**Wooden folding chair for cafes and halls**

**Who needs it and why**
- Cafes, study rooms and halls need spare seats that come out for a busy hour and go back into a cupboard.
- Staff carry and set them up all day. Guests use them without instructions.

**What it is**
- An armless wooden folding chair with a backrest, in a pale, plain wood look.

**Goals and targets**
- Volume: 12,000 a year.
- Works cost: at most €20, packed.
- Mass: at most 4.5 kg, carried in one hand.
- Open: at most 460 mm wide. Front edge of the seat at most 460 mm above the floor.
- Sitting surface: at least 330 mm wide and 310 mm deep.
- Folded: at most 110 mm thick and 1,000 mm long, to suit the cupboards. It stays folded while carried.

**Loads and safety**
- Carries a 110 kg sitter (1,100 N), also one perched 100 mm behind the front edge.
- With that perched sitter, withstands a 560 N rearward push near the top of the backrest.
- Must not fold under a sitter anywhere on the seat, when the backrest is pushed, or when the sitter rocks back.
- Guests forget extra steps: once opened, the chair must be safe.

**Handling**
- Opens and folds by hand without tools, with at most 50 N at the seat's front edge.

**Environment**
- Heated indoor rooms, dry in winter and humid in summer. Wiped with a damp cloth.

**Open to the designer**
- Layout, mechanism, materials, processes and suppliers.

The designer's answer:

## What the sitter does to an open A

I take three rigid frames: a front frame that is both backrest and front legs, a rear leg frame hinged behind it, and a seat bolted between the uprights. The seat bolts sit 375 mm above the floor. The uprights lean back 27.5° and the rear legs 14° the other way. The front feet stand 195 mm ahead of the bolts and the rear feet 254 mm behind, measured to their middles.

The perched sitter sits 131 mm ahead of the bolts along the seat. This sets most sizes:

- **Front feet:** 1,100 × (254 + 129) / 449 = 938 N, or 469 N each.
- **Upright at the bolt:** 469 N × 195 mm = 91 Nm. On 35 × 20 mm less the bolt hole that is about 23 MPa. Clear, dry maple breaks at about 90 MPa.
- **Seat tails:** they press up on a stop 151 mm behind the bolts with 1,100 × 131 / 151 / 2 = 477 N each.
- **Seat bolts:** 1,100 × (131 + 151) / 151 / 2 = 1,030 N each.

With the 560 N push added, the rear feet carry about 1,170 N and the tails lift with about 980 N, so each leg hinge passes (1,170 + 980) / 2 ≈ 1.1 kN.

## Where the rear legs go

| Choice | Option | Result |
|---|---|---|
| Rear legs | Inside the uprights | Folds thinner, but the seat bolt must bridge 23 mm. 1,030 N × 23.2 / 2 = 12 Nm bends an M6 shank to 560 MPa, close to yield. Rejected |
| | **In the uprights' plane, hinged behind them** | The bolt bridges only a 1.6 mm spacer. Folded thickness grows to 91 mm, which the cupboard allows |
| Linking seat and legs | Steel stays | Two more pivots and a stay on each side. Rejected on cost |
| | **Pin in a groove of the leg** | One pin a side; the groove is routed with the leg's other features |
| Lock | Hand-set catch | Guests forget it. Rejected |
| | Straight groove | Barely supports a sitter behind the bolts. Rejected |
| | **Shaped groove** | Nothing to set or release, but not safe alone |

## What the stop rail and the grooves hold

An 18 mm stop rail between the rear legs lies over the seat's tails. Weight ahead of the bolts presses the tails against it. The pins keep 1 mm of room at the groove's top, so the rail is the stop and the legs aren't split.

Weight behind the bolts pulls the tails down. A groove straight along the leg lies 18° off square to the seat, so it turns the legs' spreading pull into only tan 18° = 0.32 of upward support. I therefore put in a 12.5 mm ramp, 40° rearward of the leg. It lies 58° off square and returns tan 58° = 1.6.

A push on the backrest reverses the force and would wedge the pins down that ramp. So an 8 mm throat stands above it, square to the seat. Its rear wall pushes each pin forward along a line 11 mm above the bolts, which turns the tails up against the stop rail.

The price is some sag: weight behind the bolts lowers the tails through the throat, 8 / 158 rad or about 3°, before the ramps take it. That stays open: the gap under the stop rail can close on fingers when the sitter shifts forward, so the latch must hold the tails against the rail.

The pin is 8 mm in a 9 mm groove. The groove widens to 10 mm at its unloaded lower end, so a frame slightly out of square still folds.

## A hinge inside the wood

The rear leg's round top sits under a hollow shoulder on the upright. A flat-eyed screw, 7 × 60 mm, runs into the shoulder within 6° of the open leg's line, so the leg's thrust drives it in. The eye stands in a 4.6 mm slit in the leg, and a shoulder screw tightened on it carries both cheeks. At 1.1 kN they bear on 4.4 × 8 + 4.7 × 6 = 63 mm², or 17 MPa, mostly along the grain.

## Seat and backrest

Twelve slats, 26.5 × 12 mm, run front to back. If four carry the whole sitter at mid-span, each bends under 275 × 322 / 4 = 22 Nm, or 35 MPa. Gaps of 1.06 mm leave room for summer swelling of about 2%, or 0.5 mm. The slats' rear ends have 1.5 mm of room, so their length doesn't set the frame.

The top rail is 65 × 15 mm with a 100 × 25 mm hand slot. A 560 N push at its middle gives 560 × 375 / 4 = 53 Nm on the two 20 mm strips beside the slot, about 35 MPa.

## One timber, a few sections

Pine is cheaper and pale, but dents far sooner under bolts and pins. Maple is pale and hard. The cost aim keeps it to plain boards and strips, with one stretcher serving both frames.

| Piece | Material | Process | What it asks of the shape |
|---|---|---|---|
| Uprights, rear legs, seat side rails | Maple, 20 mm | Sawn from planed board, routed on both faces, varnished; uprights and rear legs also drilled | Round-ended mortises, rounded edges, grain lengthwise |
| Top and back rail | Maple, 15 mm | Moulded strip, steam bent, tenoned | One 1,400 mm radius. Sawing the 12.6 mm bow from solid would need a 27.6 mm blank |
| Stretchers, seat cross rails | Maple | Moulded strip, sawn, tenoned; cross rails grooved or rebated | Constant section |
| Slats | Maple | Moulded strip, sawn, one pass across a set's front ends | All alike |
| Stop rail | Maple | Dowel, cut to length | Plain round |
| Guide pins | Cold-heading steel C10C | Headed, knurled, tumbled, blackened | Head formed in one blow |

Glue faces stay free of varnish; mortises give 0.1 mm for glue.

Bought: M6 × 50 seat bolts with lock nuts, nylon spacers, washers, wave washers, eye screws, shoulder screws and brads. The wave washers keep the seat pressed on its spacers as the wood shrinks; that friction is meant to hold the chair folded.

## Closing three frames into one

1. Glue the three front rails between the uprights, then drive the eye screws.
2. Glue the stop rail and second stretcher between the rear legs; pin the stop rail with brads.
3. Glue the slats and cross rails, then press on the side rails.
4. Slide the rear legs over the eyes and fit the shoulder screws from inside.
5. Slide in the seat; fit spacers, bolts, washers and nuts.
6. Drive the guide pins last, from inside, through the tails into the grooves. Their heads stand 4.5 mm clear so that a claw can draw them.

## Check against the brief

| Target | Verdict |
|---|---|
| 12,000 a year | Processes chosen for it; line rate to be tested |
| Cost €20 | Not costed. Grooves instead of stays, the shared stretcher and plain stock serve it |
| Mass 4.5 kg | Met, 3.7 kg |
| Width 460, seat height 460 mm | Met, 416 over the bolt heads and 412 |
| Sitting surface 330 × 310 mm | Met, 372 × 354 |
| Folded 110 × 1,000 mm | Met, about 91 × 885 |
| Stays folded when carried | To be tested |
| 1,100 N sitter, 560 N push | To be tested. The seat bolts have little margin: 1,030 / (20 × 6) = 8.6 MPa across the side rail's grain, near where maple starts to dent. That is the mean; loaded from one side, the bolt presses harder at the rail's outer face. A wider bearing there, such as a steel bush, must be drawn in |
| Never folds in use | Missed in the cases below |
| Folding force 50 N | About 15 N with the rear feet tipped clear; with four feet down, about 50 N or more. Missed there; will the buyer accept tipping the chair to fold it? Both are estimates to be tested, as is the opening force |
| Dry and humid seasons, damp wiping | To be tested. The slats' gaps and the wave washers allow for swelling; only the uprights, rear legs and side rails are varnished, so wiping the bare slats and rails is the doubt; if they stain or roughen, they must be varnished too |

**The lock is no latch.** With a sitter centred behind the bolts the pins stand on the ramps. I estimate that an outside push of about 200 N on the backrest can then fold the chair. A latch must end this: one that springs in by itself as the seat opens, and holds the tails up until a hand frees it. Its strength has to be worked out for a sitter at the slats' rear end with the backrest pushed, and for one rocking back on the rear feet, which isn't shown to be safe either; it adds cost, and a release when folding, which must lie under one of the two hands that tip the chair and lift the seat. Without friction the ramps hold a load to about 88 mm behind the bolts, also an estimate; the slats reach 125 mm, so the last part relies on friction.

**A half-opened seat** more than about 6° short of its stop is below the ramps, and weight well behind the bolts can fold it. So the latch must also catch in steps short of the stop, from where the seat is flat enough to sit on. Steeper than that it should run free, or a hand would have to hold it off through the whole fold.

**Tipping:** a sitter centred further back than the perched one can tip the chair before the push reaches 560 N. The chair must pass the rearward stability test of EN 1022; if it doesn't, the rear feet must stand further back, and the grooves change with them.

**Play** at the pins grows to 2 mm at the folded end. Daily folding will wear the grooves further; how far is to be tested.

I haven't yet drawn the latch or the seat bolts' wider bearings into the model that follows, and its rear feet stand where they did. I won't release it until both are in and have held, the stability test and the others above are passed, the cost with both and packing is shown to be at most €20, and the buyer has accepted tipping the chair to fold it.

design.py (build123d, millimetres) builds the pieces and their assembly, and ends with product, the parts list, where each made piece names the folder of its shop programs. Its other words: bodies: what moves as one, the first standing still; joins: how the copies of a body hold; joints: a tree, each at 0 in the pose drawn; holds_by: the pair that keeps a setting, or hand, or load; lifted: off the floor for this move; stops: copies that meet at the end of a range; followers: pushed along until they touch; order: each copy with the way it comes from, and how far; show: about six seconds of the product at work; pushed: stays until it is moved on; seat: steadied by a rider; carries: the load of its use; yearly: how many are made in a year; spec: the ratings, loads, sizes and flows of such a product.

FILE: design.py
"""Wooden folding chair: a front frame with the backrest, a rear leg frame and a slatted seat.

Two pins in the seat's tails run in grooves of the rear legs, and the chair folds when its seat is lifted.
Each groove ends in a ramp and a throat, which help to hold both tails up under a sitter.
They aren't safe alone: a latch for the tails is still to be drawn in.
"""
from math import cos, degrees, hypot, radians, sin, sqrt, tan

from build123d import *


WOOD = "maple"
WIDTH, THICK = 415, 20  # over the uprights; thickness of uprights, legs and seat rails
EDGE_R, CORNER_R = 2, 2.5
RIGHT, LEFT = 1, -1  # as seen from the front

# Glued joints
TENON_T, TENON_L, TENON_SHOULDER = 8, 14, 5
MORTISE_DEPTH, GLUE_GAP = 15, 0.1

# Upright, measured from the seat bolt: X up along it, Y to the rear
UPRIGHT_LEAN, UPRIGHT_W = 27.5, 35
BOLT_HEIGHT, TIP_X, HINGE_X = 375, 438, 194
SHOULDER_R, SHOULDER_WRAP, TIP_FLARE = 19, 32, 9.5
HEAD_BORE, HEAD_SINK = 11, 3
BOLT_HOLE, BOLT_L, BOLT_THREAD = 6.2, 50, 12  # M6; the wood bears on its plain shank

# Backrest and stretchers
RAIL_T, TOP_RAIL_H, RAIL_H = 15, 65, 35
TOP_RAIL_AT, RAIL_TILT, RAIL_PITCH, BOW_R = (395, 8), 6.5, 92, 1400
HAND_SLOT = (100, 25)
FRONT_STRETCHER_AT, REAR_STRETCHER_AT = (-309, -4), (-423, -4)

# Rear leg, measured from its hinge: X up along it, Y to the rear
LEG_LEAN, LEG_W = 14, 34
SLIT_W, SLIT_FRONT = 4.6, -95  # for the hinge's eye; the saw runs out on the front edge
SLIT_REAR = -5
STOP_D, STOP_Y = 18, -3
BRAD_D, BRAD_Z = 1, 6  # pins the stop rail in its socket
BRAD_L, BRAD_PILOT = 20, 0.9

# Guide groove: from the open pin a short throat drops, a ramp falls rearward, and a straight run goes on down the leg.
# The throat is square to the seat, past dead centre: while the pins are in it, a push on the backrest drives the tails up against the stop rail.
# Weight behind the bolts sets the pins on the ramps, where the tails can only sink by drawing the legs in, which lifts the sitter.
# With the pins on the ramps, a push on the backrest or a sitter far back can still fold the chair, so a latch must be added.
# The empty chair is tipped off its rear feet to fold.
GROOVE_W, GROOVE_DEPTH = 9, 11
OPEN_Y, THROAT_ANGLE, THROAT_L, THROAT_TOP = -2.5, 18, 8, 5
RAMP_ANGLE, RAMP_L, RUN_ANGLE, RUN_L = 40, 12.5, 3.5, 182
GROOVE_FLARE = 1  # at the unloaded lower end, so that frames a little out of square don't bind

# Seat, measured from its bolt: X forward, Y up
SEAT_SLOPE, SEAT_TOP, SEAT_FRONT, SEAT_TAIL = 4, 21, 231, -179
SIDE_RAIL_H, NOSE_R, SIDE_EDGE_R = 35, 4, 3
FRONT_RAIL_H, FRONT_SETBACK = 33, 2
WASHER_T, WAVE_T = 1.6, 0.5
SLATS, SLAT_W, SLAT_L, SLAT_R = 12, 26.5, 334, 1.5
SLAT_T, TONGUE_T, TONGUE_L, SLAT_GROOVE_DEPTH = 12, 6, 5.5, 6  # the groove stays clear of the tenons
REAR_RAIL_W, REAR_RAIL_H, REBATE_W, REBATE_DEPTH = 30, 25, 13.5, 4
SLAT_END_ROOM = 1.5  # in the rebate, so that the slats' length doesn't set the rails' spacing
SEAT_TENON_W, FRONT_TENON_Y = 20, 7

# Eye screw, measured from the hinge: it is driven into the shoulder's hollow in line with the leg's thrust
EYE_ANGLE, EYE_D, EYE_T, EYE_NECK = -47, 14, 4, 18
SHANK_D, SHANK_END, EYE_SCREW_L, PILOT_D, PILOT_END = 7, 28, 60, 5, 63

# Pivot screw, with the sizes of DIN 923: its shoulder is tightened on the eye, and the leg turns on it with both cheeks
PIVOT_HEAD_D, PIVOT_KEY = 13, 4
PIVOT_HEAD_H, PIVOT_D, PIVOT_L, PIVOT_THREAD, PIVOT_THREAD_L = 3.1, 8, 5, 6, 9
PIVOT_BORES = [(13.5, 3.3), (8.1, THICK / 2), (6.1, 17.5)]  # diameter and depth in the leg

# Guide pin, measured outward from the side rail's outer face. It is driven in last, from inside, and its head stands clear for a claw.
PIN_Y, PIN_D, PIN_L, PIN_REACH, PIN_CHAMFER = 11, 8, 36, 11.5, 0.5
PIN_HEAD_D, PIN_HEAD_H, PIN_RIM = 12, 3, 1
PIN_HOLE, KNURL = 7.9, (-19, -1)


def leaning(origin, lean):
    """A frame across the chair: X leans to the rear from upright, Z points to the left."""
    return Location(Plane(origin, x_dir=(0, sin(radians(lean)), cos(radians(lean))), z_dir=(-1, 0, 0)))


def on_leg(height, y):
    """Where the leg's line y is at this height over the seat bolt, in the leg's frame."""
    start = (SEAT.inverse() * REAR * Pos(0, y)).position.Y
    return (height - start) / cos(radians(LEG_LEAN + SEAT_SLOPE)), y


SPAN = WIDTH - 2 * THICK
SEAT_SPAN = SPAN - 2 * (WASHER_T + THICK)
HINGE = (HINGE_X, UPRIGHT_W / 2 + SHOULDER_R)
FRONT = leaning((0, 0, BOLT_HEIGHT), UPRIGHT_LEAN)
SEAT = leaning(FRONT.position, SEAT_SLOPE - 90)
REAR = leaning((FRONT * Pos(*HINGE)).position, -LEG_LEAN)
TOP_RAIL = Pos(*TOP_RAIL_AT) * Rot(Z=-RAIL_TILT)
BACK_RAIL = TOP_RAIL * Pos(-RAIL_PITCH, 0)
BOW_Y = -sqrt(BOW_R**2 - ((SPAN + TENON_L) / 2) ** 2)  # centre of the bow, seen from the tenons
STOP_AT = on_leg(SEAT_TOP + (STOP_D - GLUE_GAP) / 2, STOP_Y)
THROAT = Pos(*on_leg(PIN_Y, OPEN_Y)) * Rot(Z=THROAT_ANGLE)
RAMP = THROAT * Pos(X=-THROAT_L) * Rot(Z=-THROAT_ANGLE - RAMP_ANGLE)
RUN = RAMP * Pos(X=-RAMP_L) * Rot(Z=RAMP_ANGLE + RUN_ANGLE)
PIN_AT = ((SEAT.inverse() * REAR * THROAT).position.X, PIN_Y)
SLAT_X = SEAT_FRONT - FRONT_SETBACK - THICK  # the slats' shoulder
SLAT_PITCH = (SEAT_SPAN + SLAT_W) / (SLATS + 1)
FRONT_RAIL = Pos(SLAT_X + THICK / 2, FRONT_TENON_Y)
REAR_RAIL = Pos(SLAT_X - SLAT_L - SLAT_END_ROOM + REBATE_W - REAR_RAIL_W / 2, SEAT_TOP - SLAT_T + REBATE_DEPTH - REAR_RAIL_H / 2)
EYE = Pos(*HINGE) * Rot(Z=EYE_ANGLE)
INNER, OUTER = Plane.XY.offset(THICK / 2), Plane.XY.offset(-THICK / 2).reverse()

# Mortises: place and length
UPRIGHT_MORTISES = [(place, height - 2 * TENON_SHOULDER) for place, height in
                    ((TOP_RAIL, TOP_RAIL_H), (BACK_RAIL, RAIL_H), (Pos(*FRONT_STRETCHER_AT), RAIL_H))]
LEG_MORTISES = [(Pos(*REAR_STRETCHER_AT), RAIL_H - 2 * TENON_SHOULDER)]
SEAT_MORTISES = [(FRONT_RAIL * Rot(Z=90), SEAT_TENON_W), (REAR_RAIL, SEAT_TENON_W)]


def foot(height, lean, width):
    """Front and rear corner of a foot that stands flat on the floor."""
    return [(y * tan(radians(lean)) - height / cos(radians(lean)), y) for y in (-width / 2, width / 2)]


def upright_outline():
    r = UPRIGHT_W / 2
    toe, heel = foot(BOLT_HEIGHT, UPRIGHT_LEAN, UPRIGHT_W)
    with BuildSketch() as outline:
        with BuildLine():
            Polyline((TIP_X, -r), toe, heel, (HINGE_X, r))
            shoulder = CenterArc(HINGE, SHOULDER_R, -90, 90 + SHOULDER_WRAP)
            tip = CenterArc((TIP_X, 0), r, -90, 180 - TIP_FLARE)
            TangentArc(tip @ 1, shoulder @ 1, tangent=tip % 1)
        make_face()
        fillet([outline.vertices().sort_by_distance(p)[0] for p in (toe, heel, shoulder @ 1)], CORNER_R)
    return outline.sketch


def leg_outline():
    r = LEG_W / 2
    with BuildSketch() as outline:
        with BuildLine():
            Polyline((0, -r), *foot(REAR.position.Z, -LEG_LEAN, LEG_W), (0, r))
            CenterArc((0, 0), r, -90, 180)
        make_face()
        fillet(outline.vertices().sort_by(Axis.X)[:2], CORNER_R)
    return outline.sketch


def side_rail_outline():
    with BuildSketch() as outline:
        with Locations(((SEAT_FRONT + SEAT_TAIL) / 2, SEAT_TOP - SIDE_RAIL_H / 2)):
            RectangleRounded(SEAT_FRONT - SEAT_TAIL, SIDE_RAIL_H, NOSE_R)
    return outline.sketch


def groove_outline():
    """Its top clears the pin, so that the stop rail meets the seat first."""
    r = GROOVE_W / 2
    elbow, knee = (r * tan(radians(RAMP_ANGLE + angle) / 2) for angle in (THROAT_ANGLE, RUN_ANGLE))
    throat = [(THROAT * Pos(at)).position for at in ((-THROAT_L - elbow, -r), (THROAT_TOP, -r), (THROAT_TOP, r), (elbow - THROAT_L, r))]
    run = [(RUN * Pos(at)).position for at in ((knee, r), (-RUN_L, r + GROOVE_FLARE), (-RUN_L, -r), (-knee, -r))]
    with BuildSketch() as outline:
        Polygon(*throat, *run, align=None)
        fillet(outline.vertices(), PIN_D / 2)
    return outline.sketch


def side_board(outline, mortises, outer_r=EDGE_R):
    """A right-hand side piece with rounded edges; its inner face, with the mortises, looks along +Z."""
    with BuildPart() as board:
        extrude(outline, THICK / 2, both=True)
        fillet(board.faces().sort_by(Axis.Z)[-1].edges(), EDGE_R)
        fillet(board.faces().sort_by(Axis.Z)[0].edges(), outer_r)
        with BuildSketch(INNER):
            for place, length in mortises:
                with Locations(place):
                    SlotOverall(length, TENON_T)
        extrude(amount=-MORTISE_DEPTH, mode=Mode.SUBTRACT)
    return board.part


def handed(part, hand):
    return part if hand == RIGHT else mirror(part, Plane.XY)


def make_upright(hand):
    with BuildPart() as upright:
        add(side_board(upright_outline(), UPRIGHT_MORTISES))
        with Locations(OUTER):
            CounterBoreHole(BOLT_HOLE / 2, HEAD_BORE / 2, HEAD_SINK)
        with Locations(EYE * Pos(X=SHANK_END) * Rot(Y=-90)):  # stepped pilot for the eye screw
            CounterSinkHole(PILOT_D / 2, SHANK_D / 2, PILOT_END - SHANK_END, 118)
    return handed(upright.part, hand)


def make_rear_leg(hand):
    r = LEG_W / 2
    with BuildPart() as leg:
        add(side_board(leg_outline(), LEG_MORTISES))
        with BuildSketch():  # slit for the eye
            Polygon((SLIT_FRONT, -r), (r, -r), (r, r), (SLIT_REAR, r), align=None)
        extrude(amount=SLIT_W / 2, both=True, mode=Mode.SUBTRACT)
        extrude(INNER * groove_outline(), -GROOVE_DEPTH, mode=Mode.SUBTRACT)
        with Locations(INNER):
            for d, depth in PIVOT_BORES:
                Hole(d / 2, depth)
            with Locations(STOP_AT):
                Hole(STOP_D / 2, MORTISE_DEPTH)
        with Locations(Pos(STOP_AT[0], -r, BRAD_Z) * Rot(X=90)):
            Hole(BRAD_PILOT / 2, r + STOP_Y)
    return handed(leg.part, hand)


def make_side_rail(hand):
    with BuildPart() as rail:
        add(side_board(side_rail_outline(), SEAT_MORTISES, SIDE_EDGE_R))
        Hole(BOLT_HOLE / 2)
        with Locations(PIN_AT):
            Hole(PIN_HOLE / 2)
    return handed(rail.part, hand)


def tenon(width, turn=0):
    """The section of a round-edged tenon for a mortise this long."""
    with BuildSketch() as section:
        SlotOverall(width - GLUE_GAP, TENON_T - GLUE_GAP, rotation=turn)
    return section.sketch


def make_stretcher():
    with BuildPart() as stretcher:
        with BuildSketch():
            RectangleRounded(RAIL_H, RAIL_T, EDGE_R)
        extrude(amount=SPAN / 2, both=True)
        extrude(tenon(RAIL_H - 2 * TENON_SHOULDER), SPAN / 2 + TENON_L, both=True)
    return stretcher.part


def make_back_rail(height=RAIL_H):
    shoulder = Plane.XY.offset(SPAN / 2)
    with BuildPart() as rail:
        with BuildSketch():
            with Locations((0, BOW_Y + BOW_R)):
                RectangleRounded(height, RAIL_T, EDGE_R)
        revolve(axis=Axis((0, BOW_Y, 0), (1, 0, 0)), revolution_arc=degrees(SPAN / BOW_R))
        split(bisect_by=shoulder, keep=Keep.BOTTOM)
        extrude(shoulder * tenon(height - 2 * TENON_SHOULDER), TENON_L)
        mirror(about=Plane.XY)
    return rail.part


def make_top_rail():
    with BuildPart() as rail:
        add(make_back_rail(TOP_RAIL_H))
        with BuildSketch(Plane.ZX):
            SlotOverall(*HAND_SLOT)
        extrude(amount=2 * RAIL_T, mode=Mode.SUBTRACT)
        fillet([edge for face in rail.faces() for rim in face.inner_wires() for edge in rim.edges()
                if abs(edge.center().Z) < HAND_SLOT[0]], EDGE_R)
    return rail.part


def make_stop_rail():
    with BuildPart() as rail:
        Cylinder((STOP_D - GLUE_GAP) / 2, SPAN + 2 * TENON_L)
    return rail.part


def make_seat_front_rail():
    top = SEAT_TOP - FRONT_TENON_Y
    with BuildPart() as rail:
        with BuildSketch():
            with Locations((0, top - FRONT_RAIL_H / 2)):
                RectangleRounded(THICK, FRONT_RAIL_H, EDGE_R)
        extrude(amount=SEAT_SPAN / 2, both=True)
        extrude(tenon(SEAT_TENON_W, 90), SEAT_SPAN / 2 + TENON_L, both=True)
        with Locations((-THICK / 2, top - SLAT_T)):  # groove for the slats' tongues
            Box(SLAT_GROOVE_DEPTH, TONGUE_T + GLUE_GAP, WIDTH, align=(Align.MIN, Align.MIN, Align.CENTER), mode=Mode.SUBTRACT)
    return rail.part


def make_seat_rear_rail():
    with BuildPart() as rail:
        with BuildSketch():
            RectangleRounded(REAR_RAIL_W, REAR_RAIL_H, EDGE_R)
            with Locations((REAR_RAIL_W / 2, REAR_RAIL_H / 2)):  # rebate for the slats' ends
                Rectangle(REBATE_W, REBATE_DEPTH, align=Align.MAX, mode=Mode.SUBTRACT)
        extrude(amount=SEAT_SPAN / 2, both=True)
        extrude(tenon(SEAT_TENON_W), SEAT_SPAN / 2 + TENON_L, both=True)
    return rail.part


def make_slat():
    with BuildPart() as slat:
        with BuildSketch(Plane.YZ.offset(TONGUE_L)):
            RectangleRounded(SLAT_T, SLAT_W, SLAT_R)
        extrude(amount=-TONGUE_L - SLAT_L)
        with Locations((TONGUE_L / 2, TONGUE_T)):  # a rebate leaves the tongue
            Box(TONGUE_L, SLAT_T, SLAT_W, mode=Mode.SUBTRACT)
    return slat.part


def make_guide_pin():
    """The plain nose runs in the groove, and a diamond knurl holds it in the seat's tail."""
    r, neck = PIN_D / 2, PIN_REACH - PIN_L
    with BuildPart() as pin:
        with BuildSketch(Plane.XZ):
            with BuildLine():
                Polyline((0, neck - PIN_HEAD_H), (0, PIN_REACH), (r, PIN_REACH), (r, neck), (PIN_HEAD_D / 2, neck), (PIN_HEAD_D / 2, neck - PIN_RIM))
                TangentArc((0, neck - PIN_HEAD_H), (PIN_HEAD_D / 2, neck - PIN_RIM), tangent=(1, 0))
            make_face()
        revolve(axis=Axis.Z)
        chamfer(pin.faces().sort_by(Axis.Z)[-1].edges(), PIN_CHAMFER)
    return pin.part


def make_eye_screw():  # wood screw with a flat, tapped eye
    r = SHANK_D / 2
    with BuildPart() as screw:
        with BuildSketch():
            Polygon((EYE_NECK, 0), (EYE_SCREW_L, 0), (EYE_SCREW_L - SHANK_D, r), (EYE_NECK, r), align=None)
        revolve(axis=Axis.X)
        with BuildSketch():
            Circle(EYE_D / 2)
            Polygon((0, -EYE_D / 2), (EYE_NECK, -r), (EYE_NECK, r), (0, EYE_D / 2), align=None)
        extrude(amount=EYE_T / 2, both=True)
        Hole(PIVOT_THREAD / 2)
    return screw.part


def make_pivot_screw():
    with BuildPart() as screw:
        for d, length in ((PIVOT_HEAD_D, PIVOT_HEAD_H), (PIVOT_D, -PIVOT_L), (PIVOT_THREAD, -PIVOT_L - PIVOT_THREAD_L)):
            with BuildSketch():
                Circle(d / 2)
            extrude(amount=length)
        fillet(screw.faces().sort_by(Axis.Z)[-1].edges(), 0.8)
        with BuildSketch(Plane.XY.offset(PIVOT_HEAD_H)):
            RegularPolygon(PIVOT_KEY / 2, 6, major_radius=False)
        extrude(amount=-2.5, mode=Mode.SUBTRACT)
    return screw.part


def make_rod(d, length):
    with BuildPart() as rod:
        Cylinder(d / 2, length, align=(Align.CENTER, Align.CENTER, Align.MIN))
    return rod.part


def make_ring(outside, bore, height):
    with BuildPart() as ring:
        with BuildSketch():
            Circle(outside / 2)
            Circle(bore / 2, mode=Mode.SUBTRACT)
        extrude(amount=height)
    return ring.part


def make_seat_bolt():  # M6 connector bolt with the button head of ISO 7380
    with BuildPart() as bolt:
        with BuildSketch(Plane.XZ):
            with BuildLine():
                Polyline((2.1, 3.3), (0, 3.3), (0, -BOLT_L), (3, -BOLT_L), (3, 0), (5.25, 0), (5.25, 0.5))
                RadiusArc((2.1, 3.3), (5.25, 0.5), 5.6)
            make_face()
        revolve(axis=Axis.Z)
        with BuildSketch(Plane.XY.offset(3.3)):
            RegularPolygon(2, 6, major_radius=False)
        extrude(amount=-2.1, mode=Mode.SUBTRACT)
    return bolt.part


def make_nut():  # ISO 7040 M6
    with BuildPart() as nut:
        with BuildSketch():
            RegularPolygon(5, 6, major_radius=False)
        extrude(amount=5.2)
        Cylinder(4.5, 7, align=(Align.CENTER, Align.CENTER, Align.MIN))
        Hole(3)
    return nut.part


def beside(frame, at, reach):
    """A right and a left place, reach from the chair's middle, with Z pointing outward."""
    return [frame * Pos(*at, -reach) * Rot(X=180), frame * Pos(*at, reach)]


def inward(depth):
    """From such a place to a face this far inboard, turned round."""
    return Pos(Z=-depth) * Rot(X=180)


SIDE_Z, RAIL_Z = (SPAN + THICK) / 2, (SEAT_SPAN + THICK) / 2
BOLTS, PINS = (beside(SEAT, at, RAIL_Z + THICK / 2) for at in ((0, 0), PIN_AT))

if __name__ == "__main__":
    stretcher, slat, brad, guide_pin = make_stretcher(), make_slat(), make_rod(BRAD_D, BRAD_L), make_guide_pin()
    eye_screw, pivot_screw, bolt, nut = make_eye_screw(), make_pivot_screw(), make_seat_bolt(), make_nut()
    washer, wave_washer = make_ring(12, 6.4, WASHER_T), make_ring(12, 6.4, WAVE_T)
    assembly = Compound(children=[
        FRONT * Pos(Z=-SIDE_Z) * make_upright(RIGHT),  # Right upright-1
        FRONT * Pos(Z=SIDE_Z) * make_upright(LEFT),  # Left upright-1
        FRONT * TOP_RAIL * make_top_rail(),  # Top rail-1
        FRONT * BACK_RAIL * make_back_rail(),  # Back rail-1
        FRONT * Pos(*FRONT_STRETCHER_AT) * stretcher,  # Stretcher-1
        REAR * Pos(*REAR_STRETCHER_AT) * stretcher,  # Stretcher-2
        REAR * Pos(Z=-SIDE_Z) * make_rear_leg(RIGHT),  # Right rear leg-1
        REAR * Pos(Z=SIDE_Z) * make_rear_leg(LEFT),  # Left rear leg-1
        REAR * Pos(*STOP_AT) * make_stop_rail(),  # Stop rail-1
        *[REAR * Pos(STOP_AT[0], -LEG_W / 2, z) * Rot(X=-90) * brad for z in (BRAD_Z - SIDE_Z, SIDE_Z - BRAD_Z)],  # Brad
        SEAT * Pos(Z=-RAIL_Z) * make_side_rail(RIGHT),  # Right side rail-1
        SEAT * Pos(Z=RAIL_Z) * make_side_rail(LEFT),  # Left side rail-1
        SEAT * FRONT_RAIL * make_seat_front_rail(),  # Seat front rail-1
        SEAT * REAR_RAIL * make_seat_rear_rail(),  # Seat rear rail-1
        *[SEAT * Pos(SLAT_X, SEAT_TOP - SLAT_T / 2, (i - (SLATS - 1) / 2) * SLAT_PITCH) * slat for i in range(SLATS)],  # Slat
        *[FRONT * EYE * Pos(Z=z) * eye_screw for z in (-SIDE_Z, SIDE_Z)],  # Eye screw
        *[place * inward(EYE_T / 2 + PIVOT_L) * pivot_screw for place in beside(REAR, (0, 0), SIDE_Z)],  # Pivot screw
        *[place * Pos(Z=WASHER_T + THICK - HEAD_SINK) * bolt for place in BOLTS],  # Seat bolt
        *[place * washer for place in BOLTS],  # Spacer
        *[place * inward(THICK) * washer for place in BOLTS],  # Washer
        *[place * inward(THICK + WASHER_T) * wave_washer for place in BOLTS],  # Wave washer
        *[place * inward(THICK + WASHER_T + WAVE_T) * nut for place in BOLTS],  # Nut
        *[place * guide_pin for place in PINS],  # Guide pin
    ])

# Folded, the toes of the rear legs meet the uprights, just past parallel, and the pins lie on the grooves' front walls
PAST = (SHOULDER_R - LEG_W / 2) / (-foot(REAR.position.Z, -LEG_LEAN, LEG_W)[0][0] - CORNER_R)
LEG_SWING = UPRIGHT_LEAN + LEG_LEAN + degrees(PAST)
PIN_TRACK = REAR * Rot(Z=LEG_SWING) * RUN * Pos(Y=(PIN_D - GROOVE_W) / 2)
BOLT_AT = (PIN_TRACK.inverse() * SEAT).position
PIN_FOLDED = SEAT.inverse() * PIN_TRACK * Pos(X=BOLT_AT.X - sqrt(hypot(*PIN_AT) ** 2 - BOLT_AT.Y**2))
SEAT_SWING = round(PIN_FOLDED.position.get_angle(Vector(PIN_AT)) - 0.03, 2)  # the toes just touch


def copies(name, count=2):
    return [f"{name}-{i + 1}" for i in range(count)]


def way(frame, x=0, y=0):
    return (frame * Pos(x, y)).position - frame.position


def thread(male, d, pitch, start, end):
    return {"male": male, "d": d, "pitch": pitch, "from": start, "to": end}


def made(*names, material=WOOD, finish=WOOD):
    return {name: {"folder": name.lower().replace(" ", "_"), "material": material, "finish": finish} for name in names}

def across(names, side, travel=30):
    """An assembly step across the chair, from its right or its left."""
    return {"put": names, "from": [side, 0, 0], "travel": travel}


def both_sides(name, side, travel=30):
    """The right and the left copy, put from outside (1) or from inside (-1)."""
    return [across([copy], hand * side, travel) for copy, hand in zip(copies(name), (RIGHT, LEFT))]


UPRIGHTS, LEGS, SIDE_RAILS = ([f"Right {name}-1", f"Left {name}-1"] for name in ("upright", "rear leg", "side rail"))
FRONT_RAILS, REAR_RAILS = ["Top rail-1", "Back rail-1", "Stretcher-1"], ["Stop rail-1", "Stretcher-2"]
CROSS_RAILS, ALL_SLATS = ["Seat front rail-1", "Seat rear rail-1"], copies("Slat", SLATS)

product = {
    "name": "Wooden folding chair",
    "yearly": 12000,

    "pieces": {
        **made("Right upright", "Left upright", "Top rail", "Back rail", "Stretcher", "Right rear leg", "Left rear leg", "Stop rail"),
        **made("Right side rail", "Left side rail", "Seat front rail", "Seat rear rail", "Slat"),
        **made("Guide pin", material="cold-heading steel C10C", finish="blackened steel"),
        "Eye screw": {"bought": "eye screw 7 x 60, hardened, flat eye 14 x 4 tapped M6", "material": "steel", "finish": "zinc steel", "grams": 17,
                      "threads": [thread(True, SHANK_D, -3, [SHANK_END, 0, 0], [EYE_SCREW_L, 0, 0]),
                                  thread(False, PIVOT_THREAD, 1, [0, 0, -EYE_T / 2], [0, 0, EYE_T / 2])]},
        "Pivot screw": {"bought": "low-head socket shoulder screw 8 x 5, M6 x 9", "material": "steel", "finish": "blackened steel", "grams": 7,
                        "threads": [thread(True, PIVOT_THREAD, 1, [0, 0, -PIVOT_L], [0, 0, -PIVOT_L - PIVOT_THREAD_L])]},
        "Seat bolt": {"bought": "button head connector bolt M6 x 50, class 8.8, part threaded", "material": "steel", "finish": "blackened steel",
                      "grams": 12, "threads": [thread(True, 6, 1, [0, 0, BOLT_THREAD - BOLT_L], [0, 0, -BOLT_L])]},
        "Spacer": {"bought": "NYLON M6"},
        "Washer": {"bought": "ISO7089 M6"},
        "Wave washer": {"bought": "DIN137 M6"},
        "Nut": {"bought": "ISO7040 M6"},
        "Brad": {"bought": "nail 1 x 20", "material": "steel", "finish": "zinc steel", "grams": 0.1},
    },
    "bodies": {
        "front frame": UPRIGHTS + FRONT_RAILS,
        "rear frame": LEGS + REAR_RAILS + copies("Brad"),
        "seat": SIDE_RAILS + CROSS_RAILS + ALL_SLATS + copies("Guide pin"),
    },
    "joins": [
        *[[rail, upright, "glue"] for rail in FRONT_RAILS for upright in UPRIGHTS],
        *[[rail, leg, "glue"] for rail in REAR_RAILS for leg in LEGS],
        *[[rail, other, "glue"] for rail in CROSS_RAILS for other in SIDE_RAILS + ALL_SLATS],
        *[[pin, rail, "press"] for pin, rail in zip(copies("Guide pin"), SIDE_RAILS)],
        *[[brad, leg, "press"] for brad, leg in zip(copies("Brad"), LEGS)],  # nailed through a pilot hole into the stop rail
    ],
    "joints": [
        # The wave washers press the seat on its spacers, and that friction keeps the chair folded
        {"name": "fold", "type": "hinge", "on": "front frame", "moves": "seat", "at": FRONT.position, "axis": [-1, 0, 0],
         "range": [0, SEAT_SWING], "lifted": True, "holds_by": ["Spacer-1", "Right side rail-1"]},
        {"name": "legs", "type": "hinge", "on": "front frame", "moves": "rear frame", "at": REAR.position, "axis": [-1, 0, 0],
         "range": [0, LEG_SWING], "lifted": True, "holds_by": ["Guide pin-1", "Right rear leg-1"]},
    ],
    "followers": [{"joint": "legs", "between": ["Right rear leg-1", "Guide pin-1"], "pushed": True}],
    "stops": [
        {"joint": "fold", "at": 0, "between": ["Right side rail-1", "Stop rail-1"]},
        {"joint": "legs", "at": LEG_SWING, "between": ["Right rear leg-1", "Right upright-1"]},
    ],
    "order": [
        {"put": ["Left upright-1"]}, across(FRONT_RAILS, RIGHT), across(["Right upright-1"], RIGHT),
        {"put": copies("Eye screw"), "from": way(FRONT * EYE, -1), "travel": EYE_SCREW_L},
        {"group": "rear", "steps": [
            {"put": ["Left rear leg-1"]}, across(REAR_RAILS, RIGHT), across(["Right rear leg-1"], RIGHT),
            {"put": copies("Brad"), "from": way(REAR, 0, -1), "travel": 30}]},
        {"put": ["@rear"], "path": [way(REAR, -40), way(REAR, -40) + (0, 500, 0)]},
        *both_sides("Pivot screw", -1),
        {"group": "seat", "steps": [
            {"put": ["Seat front rail-1"]},
            {"put": ALL_SLATS, "from": way(SEAT, -1), "travel": 20},
            {"put": ["Seat rear rail-1"], "from": way(SEAT, 0, -1), "travel": 20},
            across(["Right side rail-1"], RIGHT), across(["Left side rail-1"], LEFT)]},
        {"put": ["@seat"], "from": way(SEAT, 1), "travel": 450},
        {"put": copies("Spacer"), "from": way(FRONT, 0, -1), "travel": 50},
        *both_sides("Seat bolt", 1, 60), *both_sides("Washer", -1), *both_sides("Wave washer", -1), *both_sides("Nut", -1),
        *both_sides("Guide pin", -1, 40),
    ],
    "show": [{"move": {"fold": SEAT_SWING}, "seconds": 3}, {"move": {"fold": 0}, "seconds": 3}],
    "carries": [{"on": ALL_SLATS, "newtons": 1100}],
    "spec": {"size": [WIDTH, 500, 780], "grams": 3700,
             "loads": [{"on": "Top rail-1", "newtons": 560, "way": way(FRONT * TOP_RAIL, 0, 1)}]},
}
